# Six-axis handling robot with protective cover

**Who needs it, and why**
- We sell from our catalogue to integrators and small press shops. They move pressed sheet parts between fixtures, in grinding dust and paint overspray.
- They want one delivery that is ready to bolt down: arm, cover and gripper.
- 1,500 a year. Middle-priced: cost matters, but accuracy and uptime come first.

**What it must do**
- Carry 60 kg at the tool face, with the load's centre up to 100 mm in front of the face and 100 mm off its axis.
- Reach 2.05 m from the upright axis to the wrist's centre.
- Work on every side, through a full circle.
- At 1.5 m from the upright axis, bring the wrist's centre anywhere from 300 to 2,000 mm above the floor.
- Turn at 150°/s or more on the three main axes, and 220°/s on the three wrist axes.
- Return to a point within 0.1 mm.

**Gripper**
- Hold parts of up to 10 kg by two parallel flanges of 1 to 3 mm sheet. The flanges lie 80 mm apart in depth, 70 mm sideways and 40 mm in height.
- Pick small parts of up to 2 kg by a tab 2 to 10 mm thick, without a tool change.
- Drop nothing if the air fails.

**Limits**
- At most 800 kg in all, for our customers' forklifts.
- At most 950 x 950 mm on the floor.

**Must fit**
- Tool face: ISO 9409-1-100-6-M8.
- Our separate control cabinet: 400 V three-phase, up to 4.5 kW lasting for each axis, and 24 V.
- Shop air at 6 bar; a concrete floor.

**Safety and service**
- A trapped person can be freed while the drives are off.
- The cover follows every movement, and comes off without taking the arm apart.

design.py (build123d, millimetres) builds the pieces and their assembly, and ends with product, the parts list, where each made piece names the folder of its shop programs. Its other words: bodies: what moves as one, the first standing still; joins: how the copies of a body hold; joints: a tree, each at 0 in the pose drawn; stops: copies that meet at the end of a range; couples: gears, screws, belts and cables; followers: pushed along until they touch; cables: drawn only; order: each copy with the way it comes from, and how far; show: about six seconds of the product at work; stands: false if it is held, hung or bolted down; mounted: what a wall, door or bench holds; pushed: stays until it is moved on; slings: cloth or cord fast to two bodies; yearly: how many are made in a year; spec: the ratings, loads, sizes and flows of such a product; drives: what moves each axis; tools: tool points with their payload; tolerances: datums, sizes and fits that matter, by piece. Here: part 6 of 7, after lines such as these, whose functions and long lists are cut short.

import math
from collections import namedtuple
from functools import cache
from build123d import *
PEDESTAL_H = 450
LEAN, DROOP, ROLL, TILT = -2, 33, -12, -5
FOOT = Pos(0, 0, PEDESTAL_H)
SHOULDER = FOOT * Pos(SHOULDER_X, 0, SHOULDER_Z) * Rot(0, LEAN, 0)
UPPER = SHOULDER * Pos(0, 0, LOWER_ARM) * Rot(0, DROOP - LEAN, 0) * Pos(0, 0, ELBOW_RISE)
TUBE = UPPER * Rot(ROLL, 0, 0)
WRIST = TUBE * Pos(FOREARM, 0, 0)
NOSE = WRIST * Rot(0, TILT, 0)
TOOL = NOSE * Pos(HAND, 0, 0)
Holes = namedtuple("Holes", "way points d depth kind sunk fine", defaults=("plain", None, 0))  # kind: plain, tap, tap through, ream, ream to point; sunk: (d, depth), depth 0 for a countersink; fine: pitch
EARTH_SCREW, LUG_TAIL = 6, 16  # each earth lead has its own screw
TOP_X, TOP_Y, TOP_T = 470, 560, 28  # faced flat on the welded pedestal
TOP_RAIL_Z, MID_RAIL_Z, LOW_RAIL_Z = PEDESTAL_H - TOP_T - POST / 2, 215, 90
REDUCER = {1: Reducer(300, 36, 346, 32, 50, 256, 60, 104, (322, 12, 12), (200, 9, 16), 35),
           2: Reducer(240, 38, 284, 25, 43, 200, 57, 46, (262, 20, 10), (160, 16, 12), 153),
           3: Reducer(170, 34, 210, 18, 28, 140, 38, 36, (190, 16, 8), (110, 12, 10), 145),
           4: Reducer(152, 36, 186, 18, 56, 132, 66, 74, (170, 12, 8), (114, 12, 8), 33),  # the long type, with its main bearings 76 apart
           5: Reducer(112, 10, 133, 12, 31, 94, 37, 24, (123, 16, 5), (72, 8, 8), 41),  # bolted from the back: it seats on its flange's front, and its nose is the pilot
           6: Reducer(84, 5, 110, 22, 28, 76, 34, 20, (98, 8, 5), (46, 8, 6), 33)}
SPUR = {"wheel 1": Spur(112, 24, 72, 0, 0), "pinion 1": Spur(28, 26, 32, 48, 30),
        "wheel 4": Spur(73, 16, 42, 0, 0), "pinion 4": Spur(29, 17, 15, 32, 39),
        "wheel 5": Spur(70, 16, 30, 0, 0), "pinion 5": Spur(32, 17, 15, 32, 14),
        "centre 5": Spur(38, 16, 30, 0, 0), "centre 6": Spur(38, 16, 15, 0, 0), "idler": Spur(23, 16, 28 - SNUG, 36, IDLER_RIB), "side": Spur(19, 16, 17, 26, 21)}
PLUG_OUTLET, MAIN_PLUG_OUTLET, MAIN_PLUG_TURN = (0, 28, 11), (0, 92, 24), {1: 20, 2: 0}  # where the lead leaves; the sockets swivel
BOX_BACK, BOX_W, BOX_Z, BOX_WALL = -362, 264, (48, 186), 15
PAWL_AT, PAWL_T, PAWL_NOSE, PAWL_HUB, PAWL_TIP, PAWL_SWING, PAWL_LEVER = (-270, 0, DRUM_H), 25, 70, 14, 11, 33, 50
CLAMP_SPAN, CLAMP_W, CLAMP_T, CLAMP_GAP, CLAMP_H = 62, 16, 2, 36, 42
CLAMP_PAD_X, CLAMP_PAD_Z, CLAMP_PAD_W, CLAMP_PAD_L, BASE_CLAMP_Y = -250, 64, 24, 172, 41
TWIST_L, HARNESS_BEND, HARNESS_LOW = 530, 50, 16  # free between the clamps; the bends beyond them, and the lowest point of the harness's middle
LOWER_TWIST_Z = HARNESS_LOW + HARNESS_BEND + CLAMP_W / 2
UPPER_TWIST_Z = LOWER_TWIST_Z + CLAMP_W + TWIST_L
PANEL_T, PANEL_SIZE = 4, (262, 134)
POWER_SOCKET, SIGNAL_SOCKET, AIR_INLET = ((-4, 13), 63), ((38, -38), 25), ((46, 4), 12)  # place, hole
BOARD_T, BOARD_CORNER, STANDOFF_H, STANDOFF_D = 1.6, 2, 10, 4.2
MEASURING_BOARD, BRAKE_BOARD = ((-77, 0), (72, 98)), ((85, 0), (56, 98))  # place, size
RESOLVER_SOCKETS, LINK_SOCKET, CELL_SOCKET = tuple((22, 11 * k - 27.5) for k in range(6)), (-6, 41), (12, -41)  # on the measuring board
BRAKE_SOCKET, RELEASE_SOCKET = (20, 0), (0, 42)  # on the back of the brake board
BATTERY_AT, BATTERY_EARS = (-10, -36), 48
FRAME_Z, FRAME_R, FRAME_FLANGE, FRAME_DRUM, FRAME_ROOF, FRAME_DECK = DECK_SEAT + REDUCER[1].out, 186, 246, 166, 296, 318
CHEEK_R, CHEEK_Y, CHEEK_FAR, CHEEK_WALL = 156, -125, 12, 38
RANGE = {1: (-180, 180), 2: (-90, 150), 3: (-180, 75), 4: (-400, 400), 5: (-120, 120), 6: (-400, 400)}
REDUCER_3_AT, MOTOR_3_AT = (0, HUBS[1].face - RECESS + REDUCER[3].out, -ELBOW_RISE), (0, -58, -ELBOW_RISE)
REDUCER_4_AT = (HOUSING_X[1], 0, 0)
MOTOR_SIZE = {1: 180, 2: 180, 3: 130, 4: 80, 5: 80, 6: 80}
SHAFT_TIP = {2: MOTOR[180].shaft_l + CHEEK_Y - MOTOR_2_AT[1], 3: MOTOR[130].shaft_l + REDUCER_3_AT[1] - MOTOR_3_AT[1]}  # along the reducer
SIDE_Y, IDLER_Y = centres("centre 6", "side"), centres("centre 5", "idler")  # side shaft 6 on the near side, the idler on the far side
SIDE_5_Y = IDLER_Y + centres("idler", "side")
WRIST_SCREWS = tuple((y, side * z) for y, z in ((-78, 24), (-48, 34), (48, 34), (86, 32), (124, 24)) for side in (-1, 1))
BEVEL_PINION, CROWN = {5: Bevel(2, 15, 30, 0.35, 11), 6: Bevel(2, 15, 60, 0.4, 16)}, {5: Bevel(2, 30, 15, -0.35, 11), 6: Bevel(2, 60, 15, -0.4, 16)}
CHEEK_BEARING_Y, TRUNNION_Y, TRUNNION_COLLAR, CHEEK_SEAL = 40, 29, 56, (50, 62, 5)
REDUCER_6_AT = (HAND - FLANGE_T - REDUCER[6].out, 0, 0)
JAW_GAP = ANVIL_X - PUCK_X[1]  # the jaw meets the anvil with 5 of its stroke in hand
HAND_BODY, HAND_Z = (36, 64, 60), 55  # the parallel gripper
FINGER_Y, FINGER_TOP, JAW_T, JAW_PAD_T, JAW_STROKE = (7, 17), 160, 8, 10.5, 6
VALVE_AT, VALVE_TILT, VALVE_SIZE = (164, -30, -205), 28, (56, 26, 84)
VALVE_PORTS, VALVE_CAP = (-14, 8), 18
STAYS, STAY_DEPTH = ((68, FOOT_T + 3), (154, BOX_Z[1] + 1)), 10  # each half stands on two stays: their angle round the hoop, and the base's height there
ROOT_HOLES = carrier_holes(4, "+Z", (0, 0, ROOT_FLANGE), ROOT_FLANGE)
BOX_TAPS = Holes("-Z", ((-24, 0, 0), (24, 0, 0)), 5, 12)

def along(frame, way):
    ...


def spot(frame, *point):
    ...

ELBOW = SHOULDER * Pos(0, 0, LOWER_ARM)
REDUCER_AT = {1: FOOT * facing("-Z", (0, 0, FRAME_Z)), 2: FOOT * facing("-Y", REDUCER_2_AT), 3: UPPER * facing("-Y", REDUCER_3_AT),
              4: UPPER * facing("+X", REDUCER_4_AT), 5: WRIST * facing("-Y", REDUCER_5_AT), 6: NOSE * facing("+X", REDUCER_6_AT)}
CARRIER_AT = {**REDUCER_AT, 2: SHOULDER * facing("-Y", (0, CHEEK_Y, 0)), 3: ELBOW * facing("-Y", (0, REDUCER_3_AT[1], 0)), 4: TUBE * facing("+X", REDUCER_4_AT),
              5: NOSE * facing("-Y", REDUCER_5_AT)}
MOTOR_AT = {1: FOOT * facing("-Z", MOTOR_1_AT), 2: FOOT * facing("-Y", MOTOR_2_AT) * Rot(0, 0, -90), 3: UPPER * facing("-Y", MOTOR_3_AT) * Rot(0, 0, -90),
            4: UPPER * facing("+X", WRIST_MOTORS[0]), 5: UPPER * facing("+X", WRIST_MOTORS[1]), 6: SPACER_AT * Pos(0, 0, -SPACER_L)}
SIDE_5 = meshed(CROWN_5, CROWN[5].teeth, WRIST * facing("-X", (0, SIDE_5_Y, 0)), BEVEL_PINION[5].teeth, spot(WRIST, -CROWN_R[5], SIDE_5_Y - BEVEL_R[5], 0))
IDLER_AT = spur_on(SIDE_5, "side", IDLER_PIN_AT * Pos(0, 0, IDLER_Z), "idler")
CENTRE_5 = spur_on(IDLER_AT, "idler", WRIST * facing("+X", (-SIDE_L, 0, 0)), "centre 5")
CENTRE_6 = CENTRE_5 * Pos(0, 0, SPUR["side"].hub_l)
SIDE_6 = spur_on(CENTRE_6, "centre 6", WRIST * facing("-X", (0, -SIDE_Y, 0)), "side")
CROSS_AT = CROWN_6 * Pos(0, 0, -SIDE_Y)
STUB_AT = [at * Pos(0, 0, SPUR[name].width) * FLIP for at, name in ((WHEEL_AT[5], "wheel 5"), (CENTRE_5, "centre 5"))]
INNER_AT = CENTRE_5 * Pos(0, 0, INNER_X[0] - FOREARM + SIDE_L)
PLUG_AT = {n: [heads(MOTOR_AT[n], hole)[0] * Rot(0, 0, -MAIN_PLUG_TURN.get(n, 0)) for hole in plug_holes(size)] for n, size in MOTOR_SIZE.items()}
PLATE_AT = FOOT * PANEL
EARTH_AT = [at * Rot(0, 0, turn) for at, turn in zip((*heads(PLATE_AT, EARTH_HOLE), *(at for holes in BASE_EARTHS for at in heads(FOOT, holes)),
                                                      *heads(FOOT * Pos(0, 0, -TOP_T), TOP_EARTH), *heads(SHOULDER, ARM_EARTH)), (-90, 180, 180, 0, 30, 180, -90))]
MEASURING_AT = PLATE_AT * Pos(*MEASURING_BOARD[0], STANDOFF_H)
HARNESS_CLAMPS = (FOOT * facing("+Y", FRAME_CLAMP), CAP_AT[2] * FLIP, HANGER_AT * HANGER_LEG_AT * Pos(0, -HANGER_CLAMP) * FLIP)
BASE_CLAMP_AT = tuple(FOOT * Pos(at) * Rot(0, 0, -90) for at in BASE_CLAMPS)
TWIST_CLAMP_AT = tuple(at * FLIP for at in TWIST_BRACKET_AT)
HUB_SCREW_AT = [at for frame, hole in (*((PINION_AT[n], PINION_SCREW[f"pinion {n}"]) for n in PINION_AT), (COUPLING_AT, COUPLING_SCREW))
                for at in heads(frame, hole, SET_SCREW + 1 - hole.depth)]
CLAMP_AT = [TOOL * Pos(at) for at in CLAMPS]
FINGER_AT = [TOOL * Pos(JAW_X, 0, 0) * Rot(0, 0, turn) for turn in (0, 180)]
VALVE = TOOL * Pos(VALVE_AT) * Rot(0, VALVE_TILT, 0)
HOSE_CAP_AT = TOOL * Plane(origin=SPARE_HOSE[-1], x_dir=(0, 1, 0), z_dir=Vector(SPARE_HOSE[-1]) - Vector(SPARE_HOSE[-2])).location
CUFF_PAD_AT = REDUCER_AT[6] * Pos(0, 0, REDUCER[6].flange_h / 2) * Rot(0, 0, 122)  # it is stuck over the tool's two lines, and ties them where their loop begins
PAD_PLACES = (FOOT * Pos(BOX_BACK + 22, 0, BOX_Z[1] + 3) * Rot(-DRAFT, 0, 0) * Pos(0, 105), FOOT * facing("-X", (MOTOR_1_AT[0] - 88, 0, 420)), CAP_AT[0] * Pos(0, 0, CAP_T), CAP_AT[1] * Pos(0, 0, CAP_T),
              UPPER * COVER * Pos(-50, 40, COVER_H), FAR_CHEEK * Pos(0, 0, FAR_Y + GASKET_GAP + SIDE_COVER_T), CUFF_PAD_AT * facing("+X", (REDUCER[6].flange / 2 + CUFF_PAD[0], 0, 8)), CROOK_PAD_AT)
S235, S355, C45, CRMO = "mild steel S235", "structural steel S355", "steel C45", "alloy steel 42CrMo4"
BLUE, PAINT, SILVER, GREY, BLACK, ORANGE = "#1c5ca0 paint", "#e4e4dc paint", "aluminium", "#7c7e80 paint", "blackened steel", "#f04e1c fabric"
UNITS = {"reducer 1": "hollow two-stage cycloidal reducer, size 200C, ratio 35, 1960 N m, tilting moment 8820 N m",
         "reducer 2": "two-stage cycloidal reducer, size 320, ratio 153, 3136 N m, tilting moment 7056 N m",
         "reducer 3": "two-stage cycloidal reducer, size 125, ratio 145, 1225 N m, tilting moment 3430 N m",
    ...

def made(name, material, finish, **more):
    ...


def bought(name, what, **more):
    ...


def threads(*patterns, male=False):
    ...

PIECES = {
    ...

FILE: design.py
    **bought("Junction box", "terminal box 68x42x41 with 12 terminals, 24 V", finish="#9b9ea3 plastic", material="PC", grams=110, threads=threads(BOX_TAPS)),
    **bought("Sensor distributor", "sensor distributor, 4 x M8, 24 V", finish="#f08030 plastic", material="PA6", grams=50),
    **bought("Air regulator", UNITS["regulator"], finish="#9a9a92 paint", material="aluminium", grams=160),
    **bought("Regulator knob", UNITS["regulator"], finish="black plastic", material="acetal", grams=10),
    **bought("Flow valve", "twin one-way flow control with pilot check valve, 6 mm push-in", finish="black plastic", material="PBT", grams=30),
    **bought("Pressure switch", "pressure switch 0 to 10 bar, 24 V, 6 mm push-in", finish="#d8601c plastic", material="PBT", grams=20),
    **bought("Fitting screw", "ISO4762 M5x30", finish=BLACK),
    **bought("Valve block", "twin 5/2 solenoid valve, 24 V 1 W, 6 mm push-in", finish="#8c8c86 paint", material="aluminium", grams=210),
    **bought("Hose cap", "push-on end cap for 6 mm hose", finish="black plastic", material="PBT", grams=1),
    **made("Twist clamp", "steel DC01", "zinc steel"),
    **made("Lower twist bracket", S235, "zinc steel"),
    **made("Upper twist bracket", S235, "zinc steel"),
    **bought("Twist clamp insert", "slit rubber cable grommet 51x52x16, bore 36, 50 Shore A, self-adhesive", finish="black rubber", material="rubber EPDM", grams=30),
    **bought("Twist bracket screw", "button head screw ISO 7380 M6x12 with thread lock patch, DIN 267-27", finish="zinc steel", material="steel", grams=4,
             threads=threads(Holes("+Z", ((0, 0, 0),), 6, 12), male=True)),
    **bought("Twist clamp screw", "ISO7380 M6x14"),
    **bought("Twist clamp nut", "ISO7040 M6"),
}
COUNT = {"Suit pad": 8, "Post": 4, "Short rail": 4, "Long rail": 4, "Tall gusset": 4, "Short gusset": 4, "Levelling pad": 4, "Anchor stud": 8, "Anchor washer": 8,
         "Anchor nut": 8, "Guide sleeve": 2, "Foot screw": 6, "Stop peg": 3, "Plate screw": 8, "Standoff": 8, "Board screw": 8, "Panel screw": 2,
         "Connector screw": 4, "Earth lug": 7, "Earth washer": 7, "Earth screw": 7, "Skirt hoop": 2, "Rim tape": 10, "Long stay": 2, "Short stay": 2, "Idler washer": 2,
         "Reducer 1 main bearing": 2, "Carrier 1 screw": 9, "Case 1 screw": 12, "Wheel 1 screw": 6, "Oil plug": 12, "Guard screw": 4, "Carrier dowel": 6, "Large carrier O-ring": 2, "Small carrier O-ring": 2,
         "Main motor O-ring": 2, "Wrist motor O-ring": 3, "Main motor stator": 2, "Main motor rotor": 2, "Main motor brake": 2, "Main motor resolver": 2,
         "Reducer 2 main bearing": 2, "Case 2 screw": 20, "Input gear screw": 2, "Damper pin": 4, "Damper": 4, "Shoulder damper": 2, "Window grommet": 2, "Carrier 2 screw": 16,
         "Carrier 3 screw": 12, "Cap screw": 16, "Harness clamp": 5, "Frame clamp screw": 2, "Clamp screw": 4, "Base clamp screw": 4, "Clamp nut": 8, "Clamp insert": 5,
         "Twist clamp": 2, "Twist clamp insert": 2, "Twist bracket screw": 4, "Twist clamp screw": 4, "Twist clamp nut": 4,
         "Reducer 3 main bearing": 2, "Case 3 screw": 16, "Reducer 4 main bearing": 2, "Case 4 screw": 12, "Wheel 4 screw": 6, "Wrist motor stator": 3,
         "Wrist motor rotor": 3, "Wrist motor brake": 3, "Wrist motor resolver": 3, "Hub set screw": 4, "Main motor screw": 8, "Elbow motor screw": 4,
         "Wrist motor screw": 8, "Long motor screw": 4, "Main power plug": 2, "Motor power plug": 4, "Resolver plug": 6, "Cover screw": 8, "Carrier 4 screw": 12, "Drive stub": 2, "Tube key": 2,
         "Tube bearing inner ring": 2, "Tube bearing outer ring": 2, "Circlip": 2, "Shaft key": 2, "Wrist screw": 10, "Wrist dowel": 2, "Gear spacer": 2, "Shaft seal": 2,
         "Side bearing inner ring": 4, "Side bearing outer ring": 4, "Bearing sleeve": 2, "Sleeve set screw": 2, "Side key": 2, "Side gear": 2, "Pinion key": 2,
         "Idler bearing inner ring": 2, "Idler bearing outer ring": 2, "Reducer 5 main bearing": 2, "Case 5 screw": 16, "Carrier 5 screw": 8, "Crown 6 screw": 6,
         "Trunnion screw": 6, "Cross bearing inner ring": 2, "Cross bearing outer ring": 2, "Mitre gear": 2, "Wrist cover screw": 14, "Adapter dowel": 2, "Spine dowel": 2, "Web screw": 3,
         "Reducer 6 main bearing": 2, "Case 6 screw": 8, "Flange screw": 8, "Tool screw": 6, "Spine screw": 3, "Rib screw": 5, "Keel screw": 8, "Clamp bracket": 2,
         "Bracket screw": 4, "Clamp cylinder": 2, "Clamp piston": 2, "Cylinder screw": 8, "Fixed jaw": 2, "Fixed jaw screw": 4, "Moving jaw": 2, "Part sensor": 2,
         "Sensor screw": 4, "Gripper finger": 2, "Gripper screw": 4, "T jaw": 2, "Jaw pad": 2, "Jaw screw": 10, "Flow valve": 3, "Fitting screw": 8, "Sensor head": 2, "Sensor nut": 2}


def copies(*names):
    """Copy names: all copies of a piece, or (piece, numbers...)."""
    return [f"{name[0]}-{k}" if isinstance(name, tuple) else f"{name}-{k}" for name in names for k in (name[1:] if isinstance(name, tuple) else range(1, COUNT.get(name, 1) + 1))]


def earth(*numbers):
    return [(f"Earth {part}", *numbers) for part in ("lug", "washer", "screw")]


def twist_parts(k):
    return [("Twist clamp", k), ("Twist clamp insert", k), *((f"Twist {part}", 2 * k - 1, 2 * k) for part in ("bracket screw", "clamp screw", "clamp nut"))]


BODIES = {
    "base": copies("Suit skirt", "Skirt flap", "Skirt tape", "Rim tape", "Skirt hoop", "Long stay", "Short stay", ("Suit pad", 1), "Floor plate", "Post", "Short rail", "Long rail", "Tall gusset", "Short gusset", "Levelling pad", "Top plate",
                   "Anchor stud", "Anchor washer", "Anchor nut", "Guide sleeve", "Base", "Foot screw", "Cable guard", "Pawl bush", "Pawl screw", ("Damper pin", 1, 2),
                   "Plate gasket", "Connector plate", "Plate screw", "Power connector", "Signal connector", "Air inlet", "Connector screw", "Signal connector nut",
                   "Air inlet nut", "Standoff", "Measuring board", "Brake release board", "Board screw", "Battery", *earth(1, 2, 3, 4, 5, 6),
                   "Panel screw", "Reducer 1 carrier", "Carrier 1 screw", ("Oil plug", 8), ("Large carrier O-ring", 1), ("Carrier dowel", 1), ("Damper", 1, 2),
                   "Button membrane", "Button guard", "Guard screw", ("Harness clamp", 4, 5), ("Clamp insert", 4, 5), "Base clamp screw", ("Clamp nut", 5, 6, 7, 8),
                   "Lower twist bracket", *twist_parts(1)),
    "frame": copies("Suit shoulder", "Shoulder tape", "Collar cord", ("Suit pad", 2), "Reducer 1 case", "Reducer 1 main bearing", "Reducer 1 lip seal", "Case 1 screw", "Turning frame", "Guard seal",
                    ("Oil plug", 1, 2, 3), "Case 1 O-ring", "Case 2 O-ring", "Main motor O-ring", "Main motor stator", "Main motor brake", "Main motor resolver",
                    "Reducer 2 case", "Reducer 2 main bearing", "Reducer 2 lip seal", "Case 2 screw", "Swing pin", ("Stop peg", 2, 3), "Shoulder damper", ("Harness clamp", 1),
                    "Frame clamp screw", ("Clamp insert", 1), "Main motor screw", "Main power plug", ("Resolver plug", 1, 2), "Upper twist bracket", *twist_parts(2)),
    "lower arm": copies("Hood band", ("Suit pad", 3, 4), ("Large carrier O-ring", 2), ("Small carrier O-ring", 1), "Reducer 2 carrier", "Lower arm", ("Stop peg", 1), "Stop pin",
                        "Window grommet", "Carrier 2 screw", "Carrier 3 screw", "Shoulder cap", "Elbow cap", "Hatch cap", "Cap screw", ("Harness clamp", 2),
                        ("Clamp screw", 1, 2), ("Clamp nut", 1, 2), ("Clamp insert", 2), "Reducer 3 carrier", ("Carrier dowel", 2, 3), *earth(7)),
    "elbow": copies("Suit hood", "Suit sleeve", "Hood tape", "Sleeve tape", "Sleeve band", ("Suit pad", 5, 8),
                    ("Oil plug", 4, 5, 6, 7), "Case 3 O-ring", "Case 4 O-ring", "Elbow motor O-ring", "Wrist motor O-ring",
                    "Spacer O-ring", ("Damper pin", 3, 4), ("Damper", 3, 4), ("Harness clamp", 3), ("Clamp screw", 3, 4), ("Clamp nut", 3, 4), ("Clamp insert", 3),
                    "Reducer 3 case", "Reducer 3 main bearing", "Reducer 3 lip seal", "Elbow motor stator", "Elbow motor brake", "Elbow motor resolver", "Elbow housing",
                    "Case 3 screw", "Reducer 4 case", "Reducer 4 main bearing", "Reducer 4 lip seal", "Case 4 screw", "Wrist motor stator", "Wrist motor brake",
                    "Wrist motor resolver", "Motor spacer", "Elbow motor screw", "Wrist motor screw", "Long motor screw",
                    "Motor power plug", ("Resolver plug", 3, 4, 5, 6), "Cover gasket", "Housing cover", "Harness hanger", "Cover screw", "Notch grommet"),
    "forearm": copies("Wrist sleeve", "Closure tape", ("Suit pad", 6), ("Oil plug", 9, 10, 11), ("Small carrier O-ring", 2), "Reducer 4 carrier", ("Carrier dowel", 4), "Forearm root",
                      "Carrier 4 screw", "Forearm tube", "Forearm flange", ("Tube bearing outer ring", 2), "Root seal", "Tube seal", "Shaft bearing outer ring", "Wrist fork", "Wrist screw",
                      "Wrist dowel", "Idler pin", "Idler bearing inner ring", "Idler washer", "Side bearing outer ring", "Bearing sleeve", "Sleeve set screw", "Cheek seal", "Cheek bearing outer ring",
                      "Wrist gasket", "Wrist cover", "Wrist cover screw", "Reducer 5 case", "Reducer 5 main bearing", "Reducer 5 lip seal", "Case 5 O-ring", "Case 5 screw",
                      "Reducer gasket", "Reducer cover"),
    "tilt": copies("Wrist cuff", "Cuff tape", "Cuff band", ("Suit pad", 7), "Cuff pad", "Case 6 O-ring", "Reducer 5 carrier", "Carrier 5 screw", ("Carrier dowel", 5), "Wrist carrier O-ring", ("Oil plug", 12),
                   "Cheek bearing inner ring", "Hollow trunnion", "Trunnion screw", "Cross bearing outer ring", "Tilt housing", "Reducer 6 case",
                   "Reducer 6 main bearing", "Reducer 6 lip seal", "Case 6 screw"),
    "hand": copies("Reducer 6 carrier", "Tool flange", "Flange screw", "Tool dowel", "Gripper adapter", "Root plate", "Tool screw", "Gripper spine", "Spine screw",
                   "Gripper rib", "Rib screw", "Gripper keel", "Keel screw", "Clamp bracket", "Bracket screw", "Clamp cylinder", "Cylinder screw", "Fixed jaw",
                   "Fixed jaw screw", "Part sensor", "Sensor screw", "Side plate", "Parallel gripper", "Gripper screw", "Junction box", "Sensor distributor",
                   "Air regulator", "Regulator knob", "Flow valve", "Pressure switch", "Fitting screw", ("Carrier dowel", 6), "Adapter dowel", "Spine dowel", "Web screw",
                   "Sensor head", "Sensor nut"),
    "pawl": copies("Stop pawl"),
    "input 1": copies("Reducer 1 input", "Axis 1 wheel", "Wheel 1 screw"),
    "rotor 1": copies("Axis 1 pinion", ("Main motor rotor", 1), ("Hub set screw", 1)),
    "rotor 2": copies(("Main motor rotor", 2), "Reducer 2 input", ("Input gear screw", 1)),
    "rotor 3": copies(("Input gear screw", 2), "Reducer 3 input", ("Elbow motor rotor", 1)),
    "input 4": copies("Reducer 4 input", "Axis 4 wheel", "Wheel 4 screw", ("Tube bearing outer ring", 1)),
    "rotor 4": copies("Axis 4 pinion", ("Wrist motor rotor", 1), ("Hub set screw", 2)),
    "drive tube": copies("Axis 5 wheel", "Drive tube", "Seal track", "Drive stub", "Tube key", "Gear spacer", "Shaft seal", "Tube bearing inner ring", "Circlip", "Steady bush", "Steady bearing", "Axis 5 centre gear"),
    "rotor 5": copies("Axis 5 pinion", ("Wrist motor rotor", 2), ("Hub set screw", 3)),
    "idler": copies("Idler gear", "Idler bearing outer ring"),
    "input 5": copies("Reducer 5 input", "Input shim", "Input key", "Axis 5 crown wheel"),
    "rotor 6": copies(("Wrist motor rotor", 3), "Shaft coupling", ("Hub set screw", 4), "End shim", "Inner shaft", "Shaft key", "Shaft bearing inner ring", "Axis 6 centre gear", "Shaft shim"),
    "side shaft 5": copies("Axis 5 side shaft", "Axis 5 bevel pinion", ("Pinion key", 1), ("Side bearing inner ring", 1, 3), ("Side key", 1), ("Side gear", 1)),
    "side shaft 6": copies("Axis 6 side shaft", "Axis 6 bevel pinion", ("Pinion key", 2), ("Side bearing inner ring", 2, 4), ("Side key", 2), ("Side gear", 2)),
    "cross shaft": copies("Axis 6 crown wheel", "Crown shim", "Crown 6 screw", "Cross shaft", "Cross spacer", "Cross key", "Cross clip", "Cross bearing inner ring", ("Mitre gear", 1)),
    "input 6": copies(("Mitre gear", 2), "Reducer 6 input"),
    "clamp 1": copies(("Clamp piston", 1), ("Moving jaw", 1)),
    "clamp 2": copies(("Clamp piston", 2), ("Moving jaw", 2)),
    "finger 1": copies(("Gripper finger", 1), ("T jaw", 1), ("Jaw pad", 1), ("Jaw screw", 1, 2, 3, 4, 5)),
    "finger 2": copies(("Gripper finger", 2), ("T jaw", 2), ("Jaw pad", 2), ("Jaw screw", 6, 7, 8, 9, 10)),
    "valve": copies("Valve block"),
    "hose cap": copies("Hose cap"),
}


def joint(name, on, moves, frame, way, span=None, kind="hinge", **more):
    return {"name": name, "type": kind, "on": on, "moves": moves, "at": spot(frame), "axis": along(frame, way), **({"range": list(span)} if span else {}), **more}


def spinner(name, on, frame, way):
    return joint(name, on, name, frame, way)


POSE = {1: 0, 2: LEAN, 3: DROOP - LEAN, 4: ROLL, 5: TILT, 6: 0}
LINKS = ("base", "frame", "lower arm", "elbow", "forearm", "tilt", "hand")
AXES = ((FOOT * Pos(0, 0, FRAME_Z), "+Z"), (SHOULDER * Pos(0, CHEEK_Y, 0), "+Y"), (ELBOW * Pos(0, REDUCER_3_AT[1], 0), "+Y"),
        (TUBE * Pos(REDUCER_4_AT), "+X"), (WRIST, "+Y"), (NOSE * Pos(REDUCER_6_AT), "+X"))
# The suit turns on its skirt at axis 1 and on its sleeve at axis 4. In a cell the controller's limits are set narrower, for the floor, the fence and the tool.
# The drive tube and motor 6 with the inner shaft run in the elbow housing at one end and in the forearm at the other; they are listed on the forearm
JOINTS = [*(joint(f"axis {n}", LINKS[n - 1], LINKS[n], *AXES[n - 1], [end - POSE[n] for end in RANGE[n]]) for n in POSE),
          spinner("input 1", "frame", REDUCER_AT[1], "-Z"), spinner("rotor 1", "frame", MOTOR_AT[1], "-Z"),
          spinner("rotor 2", "frame", MOTOR_AT[2], "-Z"), spinner("rotor 3", "elbow", MOTOR_AT[3], "-Z"),
          spinner("input 4", "elbow", REDUCER_AT[4], "+Z"), spinner("rotor 4", "elbow", MOTOR_AT[4], "+Z"),
          spinner("input 5", "forearm", REDUCER_AT[5], "-Z"), spinner("side shaft 5", "forearm", WRIST * Pos(-100, SIDE_5_Y, 0), "+X"),
          spinner("idler", "forearm", IDLER_AT, "-Z"), spinner("drive tube", "forearm", CENTRE_5, "+Z"), spinner("rotor 5", "elbow", MOTOR_AT[5], "+Z"),
          spinner("input 6", "tilt", REDUCER_AT[6], "+Z"), spinner("cross shaft", "forearm", WRIST * Pos(0, -CHEEK_BEARING_Y, 0), "+Y"),
          spinner("side shaft 6", "forearm", WRIST * Pos(-100, -SIDE_Y, 0), "+X"), spinner("rotor 6", "forearm", CENTRE_6, "+Z"),
          joint("valve", "hand", "valve", VALVE * Pos(VALVE_PORTS[0], 0, VALVE_SIZE[2] / 2 + 16), "+X", slack=True),  # it dangles on its hoses and swings every way
          joint("hose cap", "hand", "hose cap", HOSE_CAP_AT, "+X", slack=True),  # likewise, on the spare hose
          joint("pawl", "base", "pawl", FOOT * Pos(PAWL_AT), "+Z", (-PAWL_SWING, PAWL_SWING)),
          *(joint(f"clamp {k}", "hand", f"clamp {k}", at, "+X", (0, JAW_GAP), "slide") for k, at in enumerate(CLAMP_AT, 1)),
          *(joint(f"finger {k}", "hand", f"finger {k}", at * Pos(0, FINGER_Y[1], HAND_Z + HAND_BODY[2]), "-Y", (0, JAW_STROKE), "slide") for k, at in enumerate(FINGER_AT, 1))]


def couple(follows, drive, ratio, *between, **more):
    return {"follows": follows, "drive": drive, "ratio": ratio, "between": list(between), **more}


def reduced(follows, n, sign):
    return couple(follows, f"axis {n}", sign * REDUCER[n].ratio, f"Reducer {n} input-1", f"Reducer {n} carrier-1", unit=True)


def spur_ratio(follower, driver):
    return -SPUR[driver].teeth / SPUR[follower].teeth


# Motor 5 also turns with axis 4, and motor 6 with axes 4 and 5; the controller adds those shares. Each train is listed for its own axis alone
BEVEL_RATIO = {n: gear.teeth / gear.mate for n, gear in CROWN.items()}
COUPLES = [reduced("input 1", 1, 1), couple("rotor 1", "input 1", spur_ratio("pinion 1", "wheel 1"), "Axis 1 pinion-1", "Axis 1 wheel-1"),
           reduced("rotor 2", 2, 1), reduced("rotor 3", 3, -1),
           reduced("input 4", 4, -1), couple("rotor 4", "input 4", spur_ratio("pinion 4", "wheel 4"), "Axis 4 pinion-1", "Axis 4 wheel-1"),
           reduced("input 5", 5, 1), couple("side shaft 5", "input 5", -BEVEL_RATIO[5], "Axis 5 bevel pinion-1", "Axis 5 crown wheel-1"),
           couple("idler", "side shaft 5", spur_ratio("idler", "side"), "Idler gear-1", "Side gear-1"),
           couple("drive tube", "idler", spur_ratio("centre 5", "idler"), "Axis 5 centre gear-1", "Idler gear-1"),
           couple("rotor 5", "drive tube", spur_ratio("pinion 5", "wheel 5"), "Axis 5 pinion-1", "Axis 5 wheel-1"),
           reduced("input 6", 6, -1), couple("cross shaft", "input 6", 1, "Mitre gear-1", "Mitre gear-2", unit=True),  # the pair comes loose with reducer 6; its teeth are undrawn
           couple("side shaft 6", "cross shaft", -BEVEL_RATIO[6], "Axis 6 bevel pinion-1", "Axis 6 crown wheel-1"),
           couple("rotor 6", "side shaft 6", spur_ratio("centre 6", "side"), "Axis 6 centre gear-1", "Side gear-2")]


def joined(how, *pairs):
    """Joins between copies, taken in turn; a single copy joins each of the others."""
    return [[a, b, how] for first, second in pairs for a, b in zip(copies(first), copies(second) * 8)]


# Screws of reducers and gears are class 12.9, those in the aluminium elbow housing 10.9 with 22 of thread, the others 8.8.
# All screws are set with thread locker, and flange sealant closes the wrist's
# metal joints (fork to forearm, trunnion to tilt housing); neither is listed as a join
JOINS = [
    # MAG fillet welds, but for the forearm's root: a full butt weld on the spigot as its backing, with the root gap set by the jig, dressed flush
    *joined("weld", ("Post", "Floor plate"), ("Post", "Top plate"), ("Tall gusset", "Post"), ("Tall gusset", "Floor plate"), ("Short gusset", "Post"), ("Short gusset", "Floor plate"),
            ("Levelling pad", "Floor plate"), ("Short rail", ("Post", 1, 2)), ("Short rail", ("Post", 3, 4)), ("Long rail", ("Post", 1, 3)), ("Long rail", ("Post", 2, 4)),
            ("Forearm root", "Forearm tube"), ("Forearm flange", "Forearm tube"), ("Long stay", "Skirt hoop"), ("Short stay", "Skirt hoop")),
    # Gears are keyed and pressed, so that they have no play, and go on warm, so that no bearing takes the push; the mitre gear on the cross shaft is keyed and clipped.
    *joined("press", ("Axis 1 pinion", ("Main motor rotor", 1)), ("Axis 4 pinion", ("Wrist motor rotor", 1)), ("Axis 5 pinion", ("Wrist motor rotor", 2)),
            ("Shaft coupling", ("Wrist motor rotor", 3)), ("Drive stub", "Drive tube"), ("Gear spacer", "Drive stub"), ("Axis 5 wheel", ("Drive stub", 1)), ("Axis 5 centre gear", ("Drive stub", 2)),
            ("Axis 6 centre gear", "Inner shaft"), ("Axis 5 crown wheel", "Reducer 5 input"), (("Mitre gear", 2), "Reducer 6 input"),
            ("Tube key", "Drive stub"), ("Shaft key", "Inner shaft"), ("Cross key", "Cross shaft"), ("Input key", "Reducer 5 input"),
            *((part, f"Axis {k + 4} side shaft") for k in (1, 2)
              for part in (f"Axis {k + 4} bevel pinion", ("Pinion key", k), ("Side gear", k), ("Side key", k), ("Side bearing inner ring", k, k + 2)))),
    *joined("press", ("Cable guard", "Base"), ("Guard seal", "Turning frame"), (("Damper pin", 1, 2), "Base"), (("Stop peg", 1), "Lower arm"), ("Stop pin", "Lower arm"), ("Standoff", "Connector plate"),
            ("Swing pin", "Turning frame"), (("Stop peg", 2, 3), "Turning frame"), (("Damper pin", 3, 4), "Elbow housing"), ("Window grommet", "Lower arm"),
            ("Damper", "Damper pin"), ("Shoulder damper", ("Stop peg", 2, 3)),
            ("Wrist dowel", "Wrist fork"), ("Adapter dowel", "Gripper adapter"), ("Spine dowel", "Gripper spine"),
            *((("Carrier dowel", n), f"Reducer {n} carrier") for n in REDUCER), ("Root seal", "Forearm root"), ("Tube seal", "Forearm flange"), ("Shaft seal", "Drive stub"),
            ("Idler pin", "Wrist fork"), ("Idler bearing inner ring", "Idler pin"), ("Idler bearing outer ring", "Idler gear"),
            ("Tool dowel", "Gripper adapter"), ("Cheek seal", "Wrist fork"), ("Regulator knob", "Air regulator"),
            ("Tube bearing inner ring", "Drive stub"), (("Tube bearing outer ring", 1), "Axis 4 wheel"), (("Tube bearing outer ring", 2), "Forearm flange"),
            ("Steady bearing", "Steady bush"), ("Shaft bearing inner ring", "Inner shaft"), ("Shaft bearing outer ring", "Wrist fork"), ("Side bearing outer ring", "Wrist fork"),
            ("Cheek bearing inner ring", "Hollow trunnion"), ("Cheek bearing outer ring", "Wrist fork"),
            ("Cross bearing inner ring", "Cross shaft"), ("Cross bearing outer ring", "Hollow trunnion")),
    *joined("snap", ("Circlip", "Drive stub"), ("Cross clip", "Cross shaft")),
    *joined("press", *((f"Case {n} O-ring", f"Reducer {n} case") for n in (1, 2, 3, 4, 5))),  # stretched into their grooves
    *joined("glue", ("Clamp insert", "Harness clamp"), ("Twist clamp insert", "Twist clamp"), ("Notch grommet", "Elbow housing")),
    *joined("glue", ("Steady bush", "Drive tube"), ("Seal track", "Drive tube"), ("Long stay", "Base"), ("Short stay", "Base")),  # retaining compound, which seals the track too
    # A pad's hook half is stuck to the robot and its loop half sewn to the cloth; the two part by hand, and are drawn as one
    *joined("glue", (("Suit pad", 1), "Base"), (("Suit pad", 2), "Main motor stator"), (("Suit pad", 3), "Shoulder cap"), (("Suit pad", 4), "Elbow cap"),
            (("Suit pad", 5), "Housing cover"), (("Suit pad", 6), "Reducer cover"), ("Cuff pad", "Reducer 6 case"), (("Suit pad", 7), "Cuff pad"), (("Suit pad", 8), "Elbow housing")),
    *joined("sew", (("Suit pad", 1), "Suit skirt"), (("Suit pad", 2, 3), "Suit shoulder"), (("Suit pad", 4, 5, 8), "Suit hood"), (("Suit pad", 6), "Wrist sleeve"), (("Suit pad", 7), "Wrist cuff"),
            ("Suit hood", "Suit sleeve"), ("Wrist sleeve", "Wrist cuff"), ("Closure tape", "Wrist sleeve"), ("Closure tape", "Wrist cuff"), ("Cuff tape", "Wrist cuff"),
            ("Skirt flap", "Suit skirt"), ("Skirt tape", "Suit skirt"), ("Shoulder tape", "Suit shoulder"), ("Hood tape", "Suit hood"), ("Sleeve tape", "Suit sleeve"), ("Sleeve band", "Suit sleeve"),
            ("Cuff band", "Wrist cuff"), ("Collar cord", "Suit shoulder"), ("Rim tape", "Suit skirt"),
            *((name, "Hood band") for name in ("Suit shoulder", "Shoulder tape", "Suit hood", "Hood tape"))),
    *joined("linked", (("Rim tape", *range(1, 6)), ("Skirt hoop", 1)), (("Rim tape", *range(6, 11)), ("Skirt hoop", 2))),
]


def put(frame, way, travel, *names):
    """Steps of the order that come one after the other from the same side; a list goes in as one."""
    return [{"put": [name] if name[0] == "@" else copies(*name) if isinstance(name, list) else copies(name), "from": along(frame, way), "travel": travel} for name in names]


def sideways(way, name, points):
    """Screws between the forearm's flanges come in from the side, then along the tube."""
    return [{"put": [copy], "path": [[45 * v for v in along(TUBE, way)], [b - a for a, b in zip(spot(TUBE), spot(TUBE, 0, 2 * p[0], 2 * p[1]))]]} for copy, p in zip(copies(name), points)]


def into_box(*names):
    """They come in through the open back of the base's box, and are set down on its floor."""
    return [{"put": [name], "path": [[0, 0, 20], [BOX_BACK - CLAMP_PAD_X - 20, 0, 0]]} for name in names]


def group(name, first, *steps):
    return {"group": name, "steps": [{"put": copies(*first)}, *(step for some in steps for step in some)]}


def reducer(n):
    """The input gears of reducers 2 and 3 come loose, and are fitted to their motors on the bench."""
    return [f"Reducer {n} {part}" for part in ("case", "main bearing", "lip seal", "carrier", "input") if part != "input" or n not in SHAFT_TIP]


def dowel(n):
    return put(CARRIER_AT[n], "+Z", 15, ("Carrier dowel", n))


def motor(name, k=1):
    return [(f"{name} motor {part}", k) for part in ("stator", "rotor", "brake", "resolver")]


def sealed(name, parts, frame, *steps, pilot=None, face=None):
    """A unit with the O-rings on its pilot and in its face, and what else is fitted to it on the bench."""
    return group(name, parts, *(put(frame, way, 40, seal) for way, seal in (("-Z", pilot), ("+Z", face)) if seal), *steps)


def hub_screw(k):
    return put(HUB_SCREW_AT[k - 1], "+Z", 15, ("Hub set screw", k))


def rings(name, *numbers):
    return [(f"{name} bearing {which} ring", *numbers) for which in ("inner", "outer")]


# The anchors are bonded into the floor through the plate. The harness is drawn in before its clamps and covers, and the oil is filled before the upper plugs;
# neither is a step
ORDER = [
    {"put": ["Floor plate-1"]},
    *put(FOOT, "+Z", 420, "Post", ("Long rail", 1, 2), ("Short rail", 1, 2), ("Long rail", 3, 4), ("Short rail", 3, 4), "Tall gusset", "Short gusset", "Levelling pad", "Top plate"),
    *put(FOOT, "+Z", 80, "Anchor stud", "Anchor washer", "Anchor nut", "Guide sleeve"),
    sealed("reducer 1", reducer(1), REDUCER_AT[1], dowel(1), put(FOOT, "+Z", 40, "Axis 1 wheel", "Wheel 1 screw"), pilot="Case 1 O-ring", face=("Large carrier O-ring", 1)),
    group("base", ["Base"], put(FOOT, "-Z", 340, "Cable guard", ("Oil plug", 8), *earth(2, 3, 4)),
          put(FOOT, "+Z", 60, ("Damper pin", 1, 2), ("Damper", 1, 2), "Stop pawl", "Pawl bush", "Pawl screw")),
    group("foot", ["Turning frame"], put(FOOT, "-Y", 70, ("Stop peg", 2, 3)), put(FOOT, "-Z", 160, "Swing pin", "Guard seal", "@reducer 1", "Case 1 screw", "@base", "Carrier 1 screw")),
    *put(FOOT, "+Z", 60, "@foot", "Foot screw", *earth(5, 6)),
    sealed("motor 1", motor("Main", 1), MOTOR_AT[1], put(FOOT, "-Z", 70, "Axis 1 pinion"), hub_screw(1), face=("Main motor O-ring", 1)),
    *put(FOOT, "+Z", 100, "@motor 1", ("Main motor screw", 1, 2, 3, 4), ("Oil plug", 1)),
    sealed("reducer 2", reducer(2), REDUCER_AT[2], dowel(2), pilot="Case 2 O-ring", face=("Large carrier O-ring", 2)),
    *put(FOOT, "-Y", 80, "@reducer 2", "Case 2 screw", "Shoulder damper"),
    sealed("motor 2", motor("Main", 2), MOTOR_AT[2], put(MOTOR_AT[2], "+Z", 60, "Reducer 2 input", ("Input gear screw", 1)), face=("Main motor O-ring", 2)),
    *put(FOOT, "+Y", 170, ("Oil plug", 2, 3), "@motor 2", ("Main motor screw", 5, 6, 7, 8)),
    group("lower arm", ["Lower arm"], put(SHOULDER, "+Y", 70, ("Stop peg", 1), "Stop pin", "Window grommet")),
    *put(SHOULDER, "-Y", 120, "@lower arm", "Carrier 2 screw"),
    *(group(f"stub {k}", [("Drive stub", k)], put(at, "+Z", 10, ("Shaft seal", k))) for k, at in enumerate(STUB_AT, 1)),
    group("steady", ["Steady bush"], put(TUBE, "-X", 20, "Steady bearing")),
    group("drive tube", ["Drive tube"], put(TUBE, "-X", 380, "@steady", "Seal track", "@stub 1"), put(TUBE, "+X", 30, "@stub 2")),
    group("forearm", ["Forearm tube"], put(TUBE, "+X", 30, "Forearm flange"), put(TUBE, "-X", 30, "Forearm root", "Root seal")),
    group("wheel 4", ["Axis 4 wheel"], put(TUBE, "+X", 20, rings("Tube", 1))),
    sealed("reducer 4", reducer(4), REDUCER_AT[4], put(TUBE, "-X", 30, "@wheel 4", "Wheel 4 screw"), put(TUBE, "+X", 190, "@drive tube"), dowel(4),
           put(TUBE, "-X", 35, ("Gear spacer", 1)), put(STUB_AT[0], "+X", 10, ("Tube key", 1)), put(TUBE, "-X", 35, "Axis 5 wheel", ("Circlip", 1)), pilot="Case 4 O-ring", face=("Small carrier O-ring", 2)),
    # The inner shaft is built into the wrist on the bench, and is fed through the drive tube with it.
    group("inner shaft", ["Inner shaft"], put(INNER_AT, "+X", 10, ("Shaft key", 2)), put(TUBE, "+X", 40, "Axis 6 centre gear", "Shaft shim", rings("Shaft", 1))),
    group("idler", ["Idler gear"], put(WRIST, "+X", 20, rings("Idler", 1)), put(WRIST, "-X", 20, ("Idler washer", 1), rings("Idler", 2))),
    *(group(f"side shaft {k + 4}", [f"Axis {k + 4} side shaft"], put(WRIST, "-X", 110, rings("Side", k), ("Bearing sleeve", k), rings("Side", k + 2)),
            put(at, "+X", 10, ("Side key", k), ("Pinion key", k)), put(WRIST, "+X", 30, f"Axis {k + 4} bevel pinion")) for k, at in enumerate((SIDE_5, SIDE_6), 1)),
    group("reducer 5", reducer(5), put(REDUCER_AT[5], "+Z", 40, "Case 5 O-ring", "Wrist carrier O-ring"), dowel(5)),
    # The trunnion is built up on the press, where a sleeve backs each ring, and then slides into the rollers and its pilot by hand.
    group("trunnion", ["Hollow trunnion"], put(WRIST, "+Y", 30, "Cheek bearing inner ring", rings("Cross", 1)), put(WRIST, "-Y", 50, "Cross spacer", rings("Cross", 2), "Cross shaft"),
          put(CROSS_AT, "+X", 10, "Cross key"), put(WRIST, "+Y", 25, ("Mitre gear", 1)), put(NOSE, "+X", 20, "Cross clip")),
    sealed("reducer 6", reducer(6), REDUCER_AT[6], put(NOSE, "-X", 20, ("Mitre gear", 2)), dowel(6), pilot="Case 6 O-ring"),
    group("wrist", ["Wrist fork"], put(NOSE, "+X", 140, "Tilt housing"), put(WRIST, "+Y", 110, "@reducer 5", "Case 5 screw", "Carrier 5 screw", "Input shim"),
          [{"put": copies("Input key"), "path": [[far * v for v in along(REDUCER_AT[5], way)] for way, far in (("+X", 5), ("-Z", 70))]}], put(WRIST, "+Y", 60, "Axis 5 crown wheel"),
          put(WRIST, "-X", 160, "@side shaft 5", "@side shaft 6", "Side gear", "Idler pin", "Wrist dowel", "@inner shaft", "@idler", ("Idler washer", 2)),
          put(WRIST, "+Y", 20, ("Sleeve set screw", 1), "Reducer gasket", "Reducer cover", ("Wrist cover screw", *range(7, 15))),
          put(WRIST, "-Y", 85, ("Sleeve set screw", 2), "Cheek seal", "Cheek bearing outer ring", "@trunnion", "Trunnion screw", "Crown shim",
              "Axis 6 crown wheel", "Crown 6 screw", "Wrist gasket", "Wrist cover", ("Wrist cover screw", *range(1, 7))),
          put(NOSE, "+X", 100, "@reducer 6", "Case 6 screw", "Tool flange", "Flange screw"), put(WRIST, "+Z", 40, ("Oil plug", 9, 10, 11)), put(NOSE, "+Z", 40, ("Oil plug", 12))),
    sealed("reducer 3", reducer(3), REDUCER_AT[3], dowel(3), pilot="Case 3 O-ring", face=("Small carrier O-ring", 1)),
    sealed("motor 3", motor("Elbow"), MOTOR_AT[3], put(MOTOR_AT[3], "+Z", 60, "Reducer 3 input", ("Input gear screw", 2)), face="Elbow motor O-ring"),
    sealed("motor 4", motor("Wrist", 1), MOTOR_AT[4], put(UPPER, "+X", 50, "Axis 4 pinion"), hub_screw(2), face=("Wrist motor O-ring", 1)),
    sealed("motor 5", motor("Wrist", 2), MOTOR_AT[5], put(UPPER, "+X", 50, "Axis 5 pinion"), hub_screw(3), face=("Wrist motor O-ring", 2)),
    group("spacer", ["Motor spacer"], put(UPPER, "+X", 15, "Spacer O-ring")),
    sealed("motor 6", motor("Wrist", 3), MOTOR_AT[6], put(UPPER, "+X", 50, "Shaft coupling", "End shim"), hub_screw(4), face=("Wrist motor O-ring", 3)),
    group("upper arm", ["Elbow housing"], put(UPPER, "-Y", 70, ("Damper pin", 3, 4), "@reducer 3", "Case 3 screw", ("Damper", 3, 4)),
          put(UPPER, "+Y", 80, "@motor 3", "Elbow motor screw"),
          put(TUBE, "+X", 150, "@reducer 4", "Case 4 screw"), put(TUBE, "+X", 700, "@forearm"), sideways("+X", "Carrier 4 screw", ROOT_HOLES.points),
          put(TUBE, "+X", 50, rings("Tube", 2), ("Gear spacer", 2), "Tube seal"), put(STUB_AT[1], "+X", 10, ("Tube key", 2)), put(TUBE, "+X", 30, "Axis 5 centre gear", ("Circlip", 2)),
          put(TUBE, "+X", 900, "@wrist"), sideways("-X", "Wrist screw", WRIST_SCREWS), put(INNER_AT, "+X", 10, ("Shaft key", 1)),
          put(UPPER, "-X", 160, "@motor 4", "@motor 5", "Wrist motor screw", "@spacer", "@motor 6", "Long motor screw"), put(UPPER, "+Y", 20, ("Oil plug", 4, 5, 6, 7))),
    *put(SHOULDER, "+Y", 40, "@upper arm"),

    *(group(f"harness clamp {k}", [("Harness clamp", k)], put(at, "-Z", 50, ("Clamp insert", k))) for k, at in enumerate(HARNESS_CLAMPS + BASE_CLAMP_AT, 1)),
    *(group(name, [piece], put(HARNESS_CLAMPS[k], "+Z", 20, f"@harness clamp {k + 1}"), put(HARNESS_CLAMPS[k], "-Z", 20, ("Clamp screw", 2 * k - 1, 2 * k)),
            put(HARNESS_CLAMPS[k], "+Z", 50, ("Clamp nut", 2 * k - 1, 2 * k))) for k, name, piece in ((1, "hatch", "Hatch cap"), (2, "hanger", "Harness hanger"))),
    *put(SHOULDER, "-Y", 90, "Carrier 3 screw", *earth(7), "Shoulder cap", "Elbow cap", "@hatch", "Cap screw"),
    # The twist clamps are shut on their marks on the harness, with axis 1 at zero; the lower one then comes in through the pedestal's side and the opening in its top.
    *(step for k, name, at in zip((1, 2), ("Lower", "Upper"), TWIST_CLAMP_AT) for step in (
        group(f"twist clamp {k}", [("Twist clamp", k)], put(at, "-Z", 60, ("Twist clamp insert", k))),
        group(f"twist bracket {k}", [f"{name} twist bracket"], put(at, "+Z", 20, f"@twist clamp {k}"), put(at, "-Z", 20, ("Twist clamp screw", 2 * k - 1, 2 * k)),
              put(at, "+Z", 60, ("Twist clamp nut", 2 * k - 1, 2 * k))))),
    {"put": ["@twist bracket 1"], "path": [[0, 0, MID_RAIL_Z - PEDESTAL_H - LOWER_TWIST_Z], [TOP_X, 0, 0]]}, *put(FOOT, "-Z", 20, ("Twist bracket screw", 1, 2)),
    *put(FOOT, "+Y", 60, "@twist bracket 2", ("Twist bracket screw", 3, 4)),
    *put(FOOT, "+Y", 20, "@harness clamp 1", "Frame clamp screw"),
    *(step for n in MOTOR_AT for step in put(MOTOR_AT[n], "-Z", 15, [("Main power plug", n) if n < 3 else ("Motor power plug", n - 2), ("Resolver plug", n)])),
    *put(UPPER, "-X", 200, "Notch grommet", "Cover gasket", "Housing cover", "@hanger", "Cover screw"),
    *into_box("@harness clamp 4", "@harness clamp 5"), *put(FOOT, "-Z", 40, "Base clamp screw"), *into_box(*copies(("Clamp nut", 5, 6, 7, 8))),
    group("panel", ["Connector plate"], put(PLATE_AT, "-Z", 20, "Standoff", "Power connector", "Connector screw", "Signal connector", "Air inlet", "Button membrane", "Button guard", "Guard screw"),
          put(PLATE_AT, "+Z", 20, "Signal connector nut", "Air inlet nut", *earth(1), "Battery", "Panel screw",
              "Measuring board", "Brake release board", "Board screw")),
    *put(FOOT, "-X", 70, "Plate gasket", "@panel", "Plate screw"),
    *(step for k, side in ((1, -1), (2, 1)) for step in (group(f"hoop {k}", [("Skirt hoop", k)], put(FOOT, "-Z", 10, ("Long stay", k), ("Short stay", k))),
                                                         {"put": [f"@hoop {k}"], "path": [[0, 0, STAY_DEPTH + 4], [0, side * 320, 0]]})),
    *put(CUFF_PAD_AT, "+X", 10, "Cuff pad"), *(step for k, at in enumerate(PAD_PLACES, 1) for step in put(at, "+Z", 10, ("Suit pad", k))),
    # The skirt, the suit and the wrist sleeve are wrapped on as three garments with their tapes sewn on, and open again for service; they are drawn shut
    *({"put": copies(name), "in_place": "opened"} for name in ("Suit skirt", "Skirt flap", "Skirt tape", "Rim tape", "Suit shoulder", "Shoulder tape", "Suit hood", "Hood tape", "Hood band", "Suit sleeve", "Sleeve tape",
                                                               "Sleeve band", "Wrist sleeve", "Wrist cuff", "Closure tape", "Cuff tape", "Cuff band")),
    {"put": copies("Collar cord"), "in_place": "threaded"},
    group("spine", ["Gripper spine"], put(TOOL, "-X", 20, "Spine dowel")),
    # The parallel gripper stands over the first keel screws, and so comes after them.
    group("gripper", ["Root plate"], put(TOOL, "+X", 20, "@spine"), put(TOOL, "-Z", 20, "Gripper keel"), put(TOOL, "+Z", 10, "Gripper rib"),
          put(TOOL, "-X", 40, "Spine screw", "Web screw"), put(TOOL, "+Z", 32, "Keel screw"),
          put(TOOL, "+X", 20, "Side plate", ["Parallel gripper", "Gripper finger"]), put(TOOL, "-X", 40, "Gripper screw")),
    *put(TOOL, "+X", 80, "Tool dowel", "Gripper adapter", "Adapter dowel", "@gripper", "Tool screw"),
    *put(TOOL, "+Z", 10, "Junction box", "Sensor distributor"), *put(TOOL, "-Z", 40, "Rib screw"), *put(TOOL, "+Z", 60, ("Fitting screw", 6, 7)),
    *(group(f"clamp {k}", [("Clamp cylinder", k), ("Clamp piston", k)], put(TOOL, "+X", 30, ("Fixed jaw", k), ("Fixed jaw screw", 2 * k - 1, 2 * k)), put(TOOL, "+X", 9, ("Moving jaw", k)),
            put(TOOL, "+X", 25, ("Sensor head", k), ("Sensor nut", k)), put(TOOL, inner, 20, ("Clamp bracket", k), ("Cylinder screw", *range(4 * k - 3, 4 * k + 1))),
            put(TOOL, outer, 25, ("Part sensor", k), ("Sensor screw", 2 * k - 1, 2 * k)))
      for k, inner, outer in ((1, "+Y", "-Y"), (2, "-Y", "+Y"))),
    *put(TOOL, "+Y", 50, "@clamp 2", ("Bracket screw", 3, 4), ("Flow valve", 3), ("Fitting screw", 8)),
    # The regulator covers one tool screw, and is unscrewed before the gripper comes off.
    *put(TOOL, "-Y", 50, "@clamp 1", ("Bracket screw", 1, 2), ["Air regulator", "Regulator knob"], ("Flow valve", 1, 2), "Pressure switch", ("Fitting screw", *range(1, 6)), "Valve block"),
    *put(HOSE_CAP_AT, "+Z", 12, "Hose cap"),
    *(step for k, way in ((1, "+Y"), (2, "-Y")) for step in (
        group(f"jaw {k}", [("Jaw pad", k)], put(TOOL, way, 20, ("T jaw", k), ("Jaw screw", *range(5 * k - 2, 5 * k + 1)))),
        *put(TOOL, way, 20, f"@jaw {k}", ("Jaw screw", 5 * k - 4, 5 * k - 3)))),
]


def route(body, frame, *points):
    return [(body, (frame * Pos(*p)).position) for p in points]


def headings(path):
    spots = [p for _, p in path]
    legs = [(b - a).normalized() for a, b in zip(spots, spots[1:])]
    return [(a + b).normalized() for a, b in zip([legs[0], *legs], [*legs, legs[-1]])]


def lane(path, u, v):
    """The way of one cable in a bundle, u and v beside its middle."""
    side, out = Vector(0, 1, 0), []
    for (body, point), ahead in zip(path, headings(path)):
        side = (side - ahead * side.dot(ahead)).normalized()
        out.append((body, point + side * u + ahead.cross(side) * v))
    return out


def cable(d, finish, *parts):
    path = [point for part in parts for point in part]
    return {"d": d, "finish": finish, "through": [[body, [round(v, 1) for v in p], [round(v, 3) for v in ahead]] for (body, p), ahead in zip(path, headings(path))]}


def riser(y, turn, angles):
    """A strand of the harness that stands y beside axis 1: the bend over the base's floor, both twist clamps, and the bend above them, which is turned from +x."""
    arc = lambda way, angles: [(way * HARNESS_BEND * (1 - math.cos(math.radians(a))), 0, way * (CLAMP_W / 2 + HARNESS_BEND * math.sin(math.radians(a)))) for a in angles]
    held = [(0, 0, side * CLAMP_W / 2) for side in (-1, 0, 1)]
    return [*route("base", FOOT * Pos(0, y, LOWER_TWIST_Z), *arc(-1, (90, 68, 45, 22)), *held), *route("frame", FOOT * Pos(0, y, UPPER_TWIST_Z) * Rot(0, 0, turn), *held, *arc(1, angles))]


# Between the twist clamps the leads lie side by side, untied and greased, and clear of the guard's bore. Each is clamped with 3 of slack, and is drawn straight
MOTORS_HELD, TRUNK_HELD = (route("base", at, *((0, y, CLAMP_H / 2) for y in (-CLAMP_W, 0, CLAMP_W))) for at in BASE_CLAMP_AT)
MOTORS_RUN = route("base", FOOT, (-200, -38, 85), (-172, -28, 75), (-150, -11, 54), (-126, 7, 32), (-90, 14, 19))  # it passes under the trunk
TRUNK_RUN = route("base", FOOT, (-198, 33, 87), (-164, 12, 90), (-131, -9, 79), (-106, -17, 52), (-84, -14, 26))
MOTORS_RISER = riser(10, 45, (22, 45, 68, 90, 112, 135, 158, 180))  # motors 1 and 2 leave it at its end
# The loops for axes 2 and 3 are 755 and 945 long from clamp to clamp, and stand beside the lower arm, out of the gaps that the links close.
TO_HATCH = [*riser(-7, 10, (22, 45, 68, 90)), *route("frame", FOOT, (85, 12, 671), (122, 26, 658), (160, 33, 652), (180, 33, 657), (195, 33, 672), (200, 33, 692), (200, 33, 708)),
            *route("frame", SHOULDER, (28, 34, 273), (6, 37, 330), (-38, 41, 372), (-97, 39, 385)),
            *route("lower arm", SHOULDER, (-146, 26, 358), (-160, 1, 305), (-131, -30, 262), (-83, -61, 244), (-35, -99, 249), (-4, -149, 266), (0, -205, 292), (0, -229, 345), (0, -229, 361))]
TRUNK = [*TO_HATCH, *route("lower arm", SHOULDER, (4, -205, 415), (6, -149, 438), (-6, -89, 443), (-39, -38, 450), (-88, -13, 472), (-134, -12, 512), (-163, -27, 564), (-186, -64, 678),
                           (-201, -67, 800)), *route("elbow", UPPER, (-186, -33, -285), (-205, -9, -233), (-179, 0, -181), (-168, 0, -170))]
POWER_D, RESOLVER_D, EARTH_D = {180: 12.5, 130: 9, 80: 7}, 5, 4
LANES = {1: ((0, 6.3), (-9, 12.3)), 2: ((0, -6.3), (6.2, 0)), 3: ((-3.2, -6.8), (3.3, -3.8)), 4: ((2.7, 8.1), (-9, -2.9)), 5: ((-7.9, 3), (7.9, 5.2)), 6: ((8.5, -0.8), (3.5, -8.8))}  # power, resolver
HELD_LANES = {**LANES, 1: ((0, 6), (-8, 0)), 2: ((0, -6), (8, 0))}  # in the base's clamps
AIR_LANE, SIGNAL_LANE, EARTH_LANE = (-0.6, 1.3), (-3.9, 8.1), (7.4, -6.7)
TAILS = {1: ([(62, 99, 596), (34, 123, 576), (-8, 139, 572), (-46, 135, 573), (-70, 116, 574)], [(70, 101, 590), (40, 121, 558), (-20, 128, 548), (-85, 112, 548), (-132, 76, 557)]),
         2: ([(68, 72, 580), (42, 95, 526), (12, 130, 490), (16, 161, 475), (43, 180, 470)], [(58, 84, 590), (62, 110, 548), (76, 148, 528), (104, 168, 520)]),
         3: ([(-135, 20, -142), (-108, 75, -145), (-84, 130, -178)], [(-130, 25, -135), (-92, 80, -132), (-72, 132, -153)]),
         4: ([(-120, -6, -132), (-86, -9, -104), (-87, -20, -67), (-120, -42, -42), (-175, -47, -19), (-210, -40, 22)], [(-120, -10, -124), (-91, -10, -100), (-91, -23, -61), (-120, -52, -34), (-175, -56, -12), (-207, -61, 28)]),
         5: ([(-116, 2, -134), (-82, 7, -104), (-86, 22, -66), (-120, 50, -38), (-175, 57, -16), (-207, 61, 24)], [(-112, 10, -134), (-76, 7, -98), (-80, 26, -56), (-118, 47, -26), (-175, 45, -6), (-207, 40, 28)]),
         6: ([(-124, 6, -128), (-96, 4, -102), (-98, 6, -70), (-130, 15, -52), (-215, 15, -50), (-264, 15, -55), (-275, 15, -48)],
             [(-116, -2, -134), (-78, -2, -104), (-88, -6, -68), (-125, -15, -49), (-220, -15, -50), (-264, -15, -55), (-275, -15, -48)])}
# Slack for the tool's air hose and signal lead. At axes 4 and 6 they lie in a rolling loop: more than 200 degrees round one link, a U-bend, and back round the next,
# so that the bend rolls half as far as the axis turns, 400 degrees either way. Axis 5 they cross on its own line, outside the near cover, where they only bend.
WRAP, WRAP_X, WRAP_STEP, WRAP_R = (-70, -25, 20, 65, 110, 140, 140, 110, 65, 20, -25, -70, -95), 236, 22, 52.5  # degrees round the forearm
NOSE_LOOP, HAND_LOOP, BEND_R = (98, 60.5), (7.5, 62.5), 68  # along axis 6, radius


def tool_way(off):
    """The way over axes 4, 5 and 6 of the line that lies off beside the middle of the two."""
    about = lambda x, r, angles: [(x, r * math.cos(math.radians(a)), r * math.sin(math.radians(a))) for a in angles]
    wrap = [about(WRAP_X + WRAP_STEP * k + off * (1 if 2 * k < len(WRAP) - 1 else -1), WRAP_R, [angle - off])[0] for k, angle in enumerate(WRAP)]
    return [*route("elbow", UPPER, (-130, 16 - off, -138), (-80, 50 - off, -112), (0, 62 - off, -99), (90, 50 - off, -108), (150, 14 - off, -108), (195, -8 - off, -82)),
            *route("forearm", TUBE, *wrap, (570, -12 - off, -51), (690, -8 - off, -53), (765, -4 - off, -61), (828, -16 - off, -62), (870 - off, -48 - off, -58)),
            *route("forearm", WRIST, (-77 - off, -84, -45), (-56, -96, off - 20), (0, -95, off)),
            *route("tilt", NOSE, (52, -96, off), (81, -90, off), (89, -69, off + 8), *about(NOSE_LOOP[0] - off, NOSE_LOOP[1] + 2, [145]), *about(NOSE_LOOP[0] - off, NOSE_LOOP[1], range(110, -71, -45))),
            *route("hand", TOOL, *about(-15, BEND_R, [-100 - off]), *about(HAND_LOOP[0] + off, HAND_LOOP[1], range(-70, 156, 45)), *about(19 + off, HAND_LOOP[1] + 1, [200]),
                   (32 + off / 2, -47 - off / 2, -44), (34, -29 - off, -64), (38, -23 - off, -93), (57, -28 - off, -106))]


def motor_cables(n):
    """Power and brake from the connector, and the resolver's lead from the measuring board."""
    body, frame = ("frame", FOOT) if n < 3 else ("elbow", UPPER)
    pin = PLATE_AT * Pos(POWER_SOCKET[0]) * Rot(0, 0, 60 * n) * Pos(16, 0)
    starts = route("base", pin, (0, 0, 14), (0, 0, 32)), route("base", MEASURING_AT * Pos(RESOLVER_SOCKETS[n - 1]), (0, 0, 7), (0, 0, 35))
    outlets = [plug * Pos(outlet) for plug, outlet in zip(PLUG_AT[n], (MAIN_PLUG_OUTLET if n < 3 else PLUG_OUTLET, PLUG_OUTLET))]
    clamp, run, way = (MOTORS_HELD, MOTORS_RUN, MOTORS_RISER) if n < 3 else (TRUNK_HELD, TRUNK_RUN, TRUNK)
    return [cable(d, finish, start, lane(clamp, *held), lane(run, *offset), lane(way, *offset), route(body, frame, *tail), route(body, outlet, (0, 8, 0), (0, 0, 0)))
            for d, finish, start, held, offset, tail, outlet in zip((POWER_D[MOTOR_SIZE[n]], RESOLVER_D), ("#e07020 rubber", "#2a7a3c rubber"), starts, HELD_LANES[n], LANES[n], TAILS[n], outlets)]


def earth_lead(*parts):
    return cable(EARTH_D, "#a8c020 rubber", *parts)


def terminal(k, body="base"):
    return route(body, EARTH_AT[k - 1], (LUG_TAIL - 2, 0, EARTH_D / 2))


def panel_lead(d, finish, a, b, reach):
    """A lead between two points on the inside of the connector plate."""
    mix = lambda t, z: (a[0] + t * (b[0] - a[0]), a[1] + t * (b[1] - a[1]), z)
    return cable(d, finish, route("base", PLATE_AT, a, mix(0.03, (a[2] + reach) / 2), mix(0.5, reach), mix(0.97, (b[2] + reach) / 2), b))


def on_board(board, socket, side=1):
    return board[0][0] + side * socket[0], board[0][1] + socket[1], STANDOFF_H + 7


def hose(d, *points, finish="black rubber"):
    """A hose or a lead on the gripper."""
    return cable(d, finish, route("hand", TOOL, *points))


# Rails, all from the controller's cabinet, whose stop button opens the drives' contactors and drops the brakes:
#   3 x 400 V from six drives, by the power connector: motors 1 and 2, 18.5 A and 44 A peak, 4 x 4 mm2; motor 3, 7.7 A and 20 A peak, 4 x 1.5 mm2;
#     motors 4 to 6, 2.6 A and 8 A peak, 4 x 0.75 mm2. The contacts of the connector and of each motor's plug are rated above these peaks.
#     Earth is a core of each motor's cable, and 4 mm2 from the connector to the base and from there to the connector plate, the lower arm and the pedestal.
#     All are wound for 1.3 N m/A, which makes 355 V at 4500 rpm. Their watts are lasting ratings and their rpm top speeds; peaks last under a second.
#   24 V, 4 A for the brakes, by the power connector and the brake release board: a pair in each motor's power cable; two buttons free each brake by hand,
#     the enabling one through a relay in the coils' supply, which the cabinet reads back.
#     When the cabinet is dead, the plug of a separate 24 V battery takes the place of the cabinet's on the power connector.
#   24 V, 1 A for signals, by the signal connector: the measuring board, which feeds and reads the six resolvers and answers on RS-485, and the
#     gripper's junction box with the two valve coils, two part sensors, the cylinders' switches and the pressure switch, on the cabinet's inputs and outputs.
#   7.2 V from the battery keeps the turn counters while the cabinet is off.
#   The cabinet holds the fuses of these rails; the battery has its own.
# Air, 6 bar: inlet, regulator with pressure switch and a capped spare hose, valve block. One valve works both clamps, the other the parallel gripper,
#   each through a flow valve whose pilot checks keep the jaws shut when the air fails.
# Every lead through axis 1, the earth lead and the air hose too, is a polyurethane robot type rated for torsion of 360 degrees a metre each way.
# The ties of the harness and of the hoses at both ends of each loop are left undrawn
CABLES = [
    *(lead for n in MOTOR_AT for lead in motor_cables(n)),
    cable(8, "#e8e0dc plastic", route("base", PLATE_AT * Pos(AIR_INLET[0]), (0, 0, 14), (0, 0, 35)), lane(TRUNK_HELD, *AIR_LANE), lane(TRUNK_RUN, *AIR_LANE), lane(TRUNK, *AIR_LANE), tool_way(4),
          route("hand", TOOL, (79, -46, -94), (87, -56, -62), (87, -56, -50))),
    cable(6, "#e8e0dc plastic", route("base", PLATE_AT * Pos(SIGNAL_SOCKET[0]), (0, -5, 14), (0, -5, 50)), lane(TRUNK_HELD, *SIGNAL_LANE), lane(TRUNK_RUN, *SIGNAL_LANE), lane(TRUNK, *SIGNAL_LANE), tool_way(-4),
          route("hand", TOOL, (90, -28, -94), (122, -50, -45), (130, -68, -10), (130, -59, 10), (130, -47, 12))),
    panel_lead(4, "grey rubber", (SIGNAL_SOCKET[0][0], SIGNAL_SOCKET[0][1] + 6, 14), on_board(MEASURING_BOARD, LINK_SOCKET), 85),
    *(panel_lead(1.6, finish, (BATTERY_AT[0], BATTERY_AT[1] + 4 * side, PANEL_T + 54), on_board(MEASURING_BOARD, (CELL_SOCKET[0] + side, CELL_SOCKET[1])), 85 - 3 * side)
      for side, finish in ((-1, "red rubber"), (1, "black rubber"))),
    panel_lead(5, "grey rubber", (*POWER_SOCKET[0], 14), on_board(BRAKE_BOARD, BRAKE_SOCKET, -1), 70),
    panel_lead(4, "red rubber", (POWER_SOCKET[0][0], POWER_SOCKET[0][1] + 5, 14), on_board(BRAKE_BOARD, RELEASE_SOCKET, -1), 60),
    earth_lead(route("base", PLATE_AT * Pos(POWER_SOCKET[0]), (-20, -12, 14), (-22, -14, 45)), route("base", FOOT, (-250, -40, 114), (-200, -46, 100), (-150, -48, 100), (-95, -48, 114)), terminal(2)),
    earth_lead(terminal(3), route("base", FOOT, (-95, 48, 114), (-150, 50, 100), (-200, 54, 100), (-250, 44, 115), (-300, 32, 130), (-340, 38, 142)), terminal(1)),
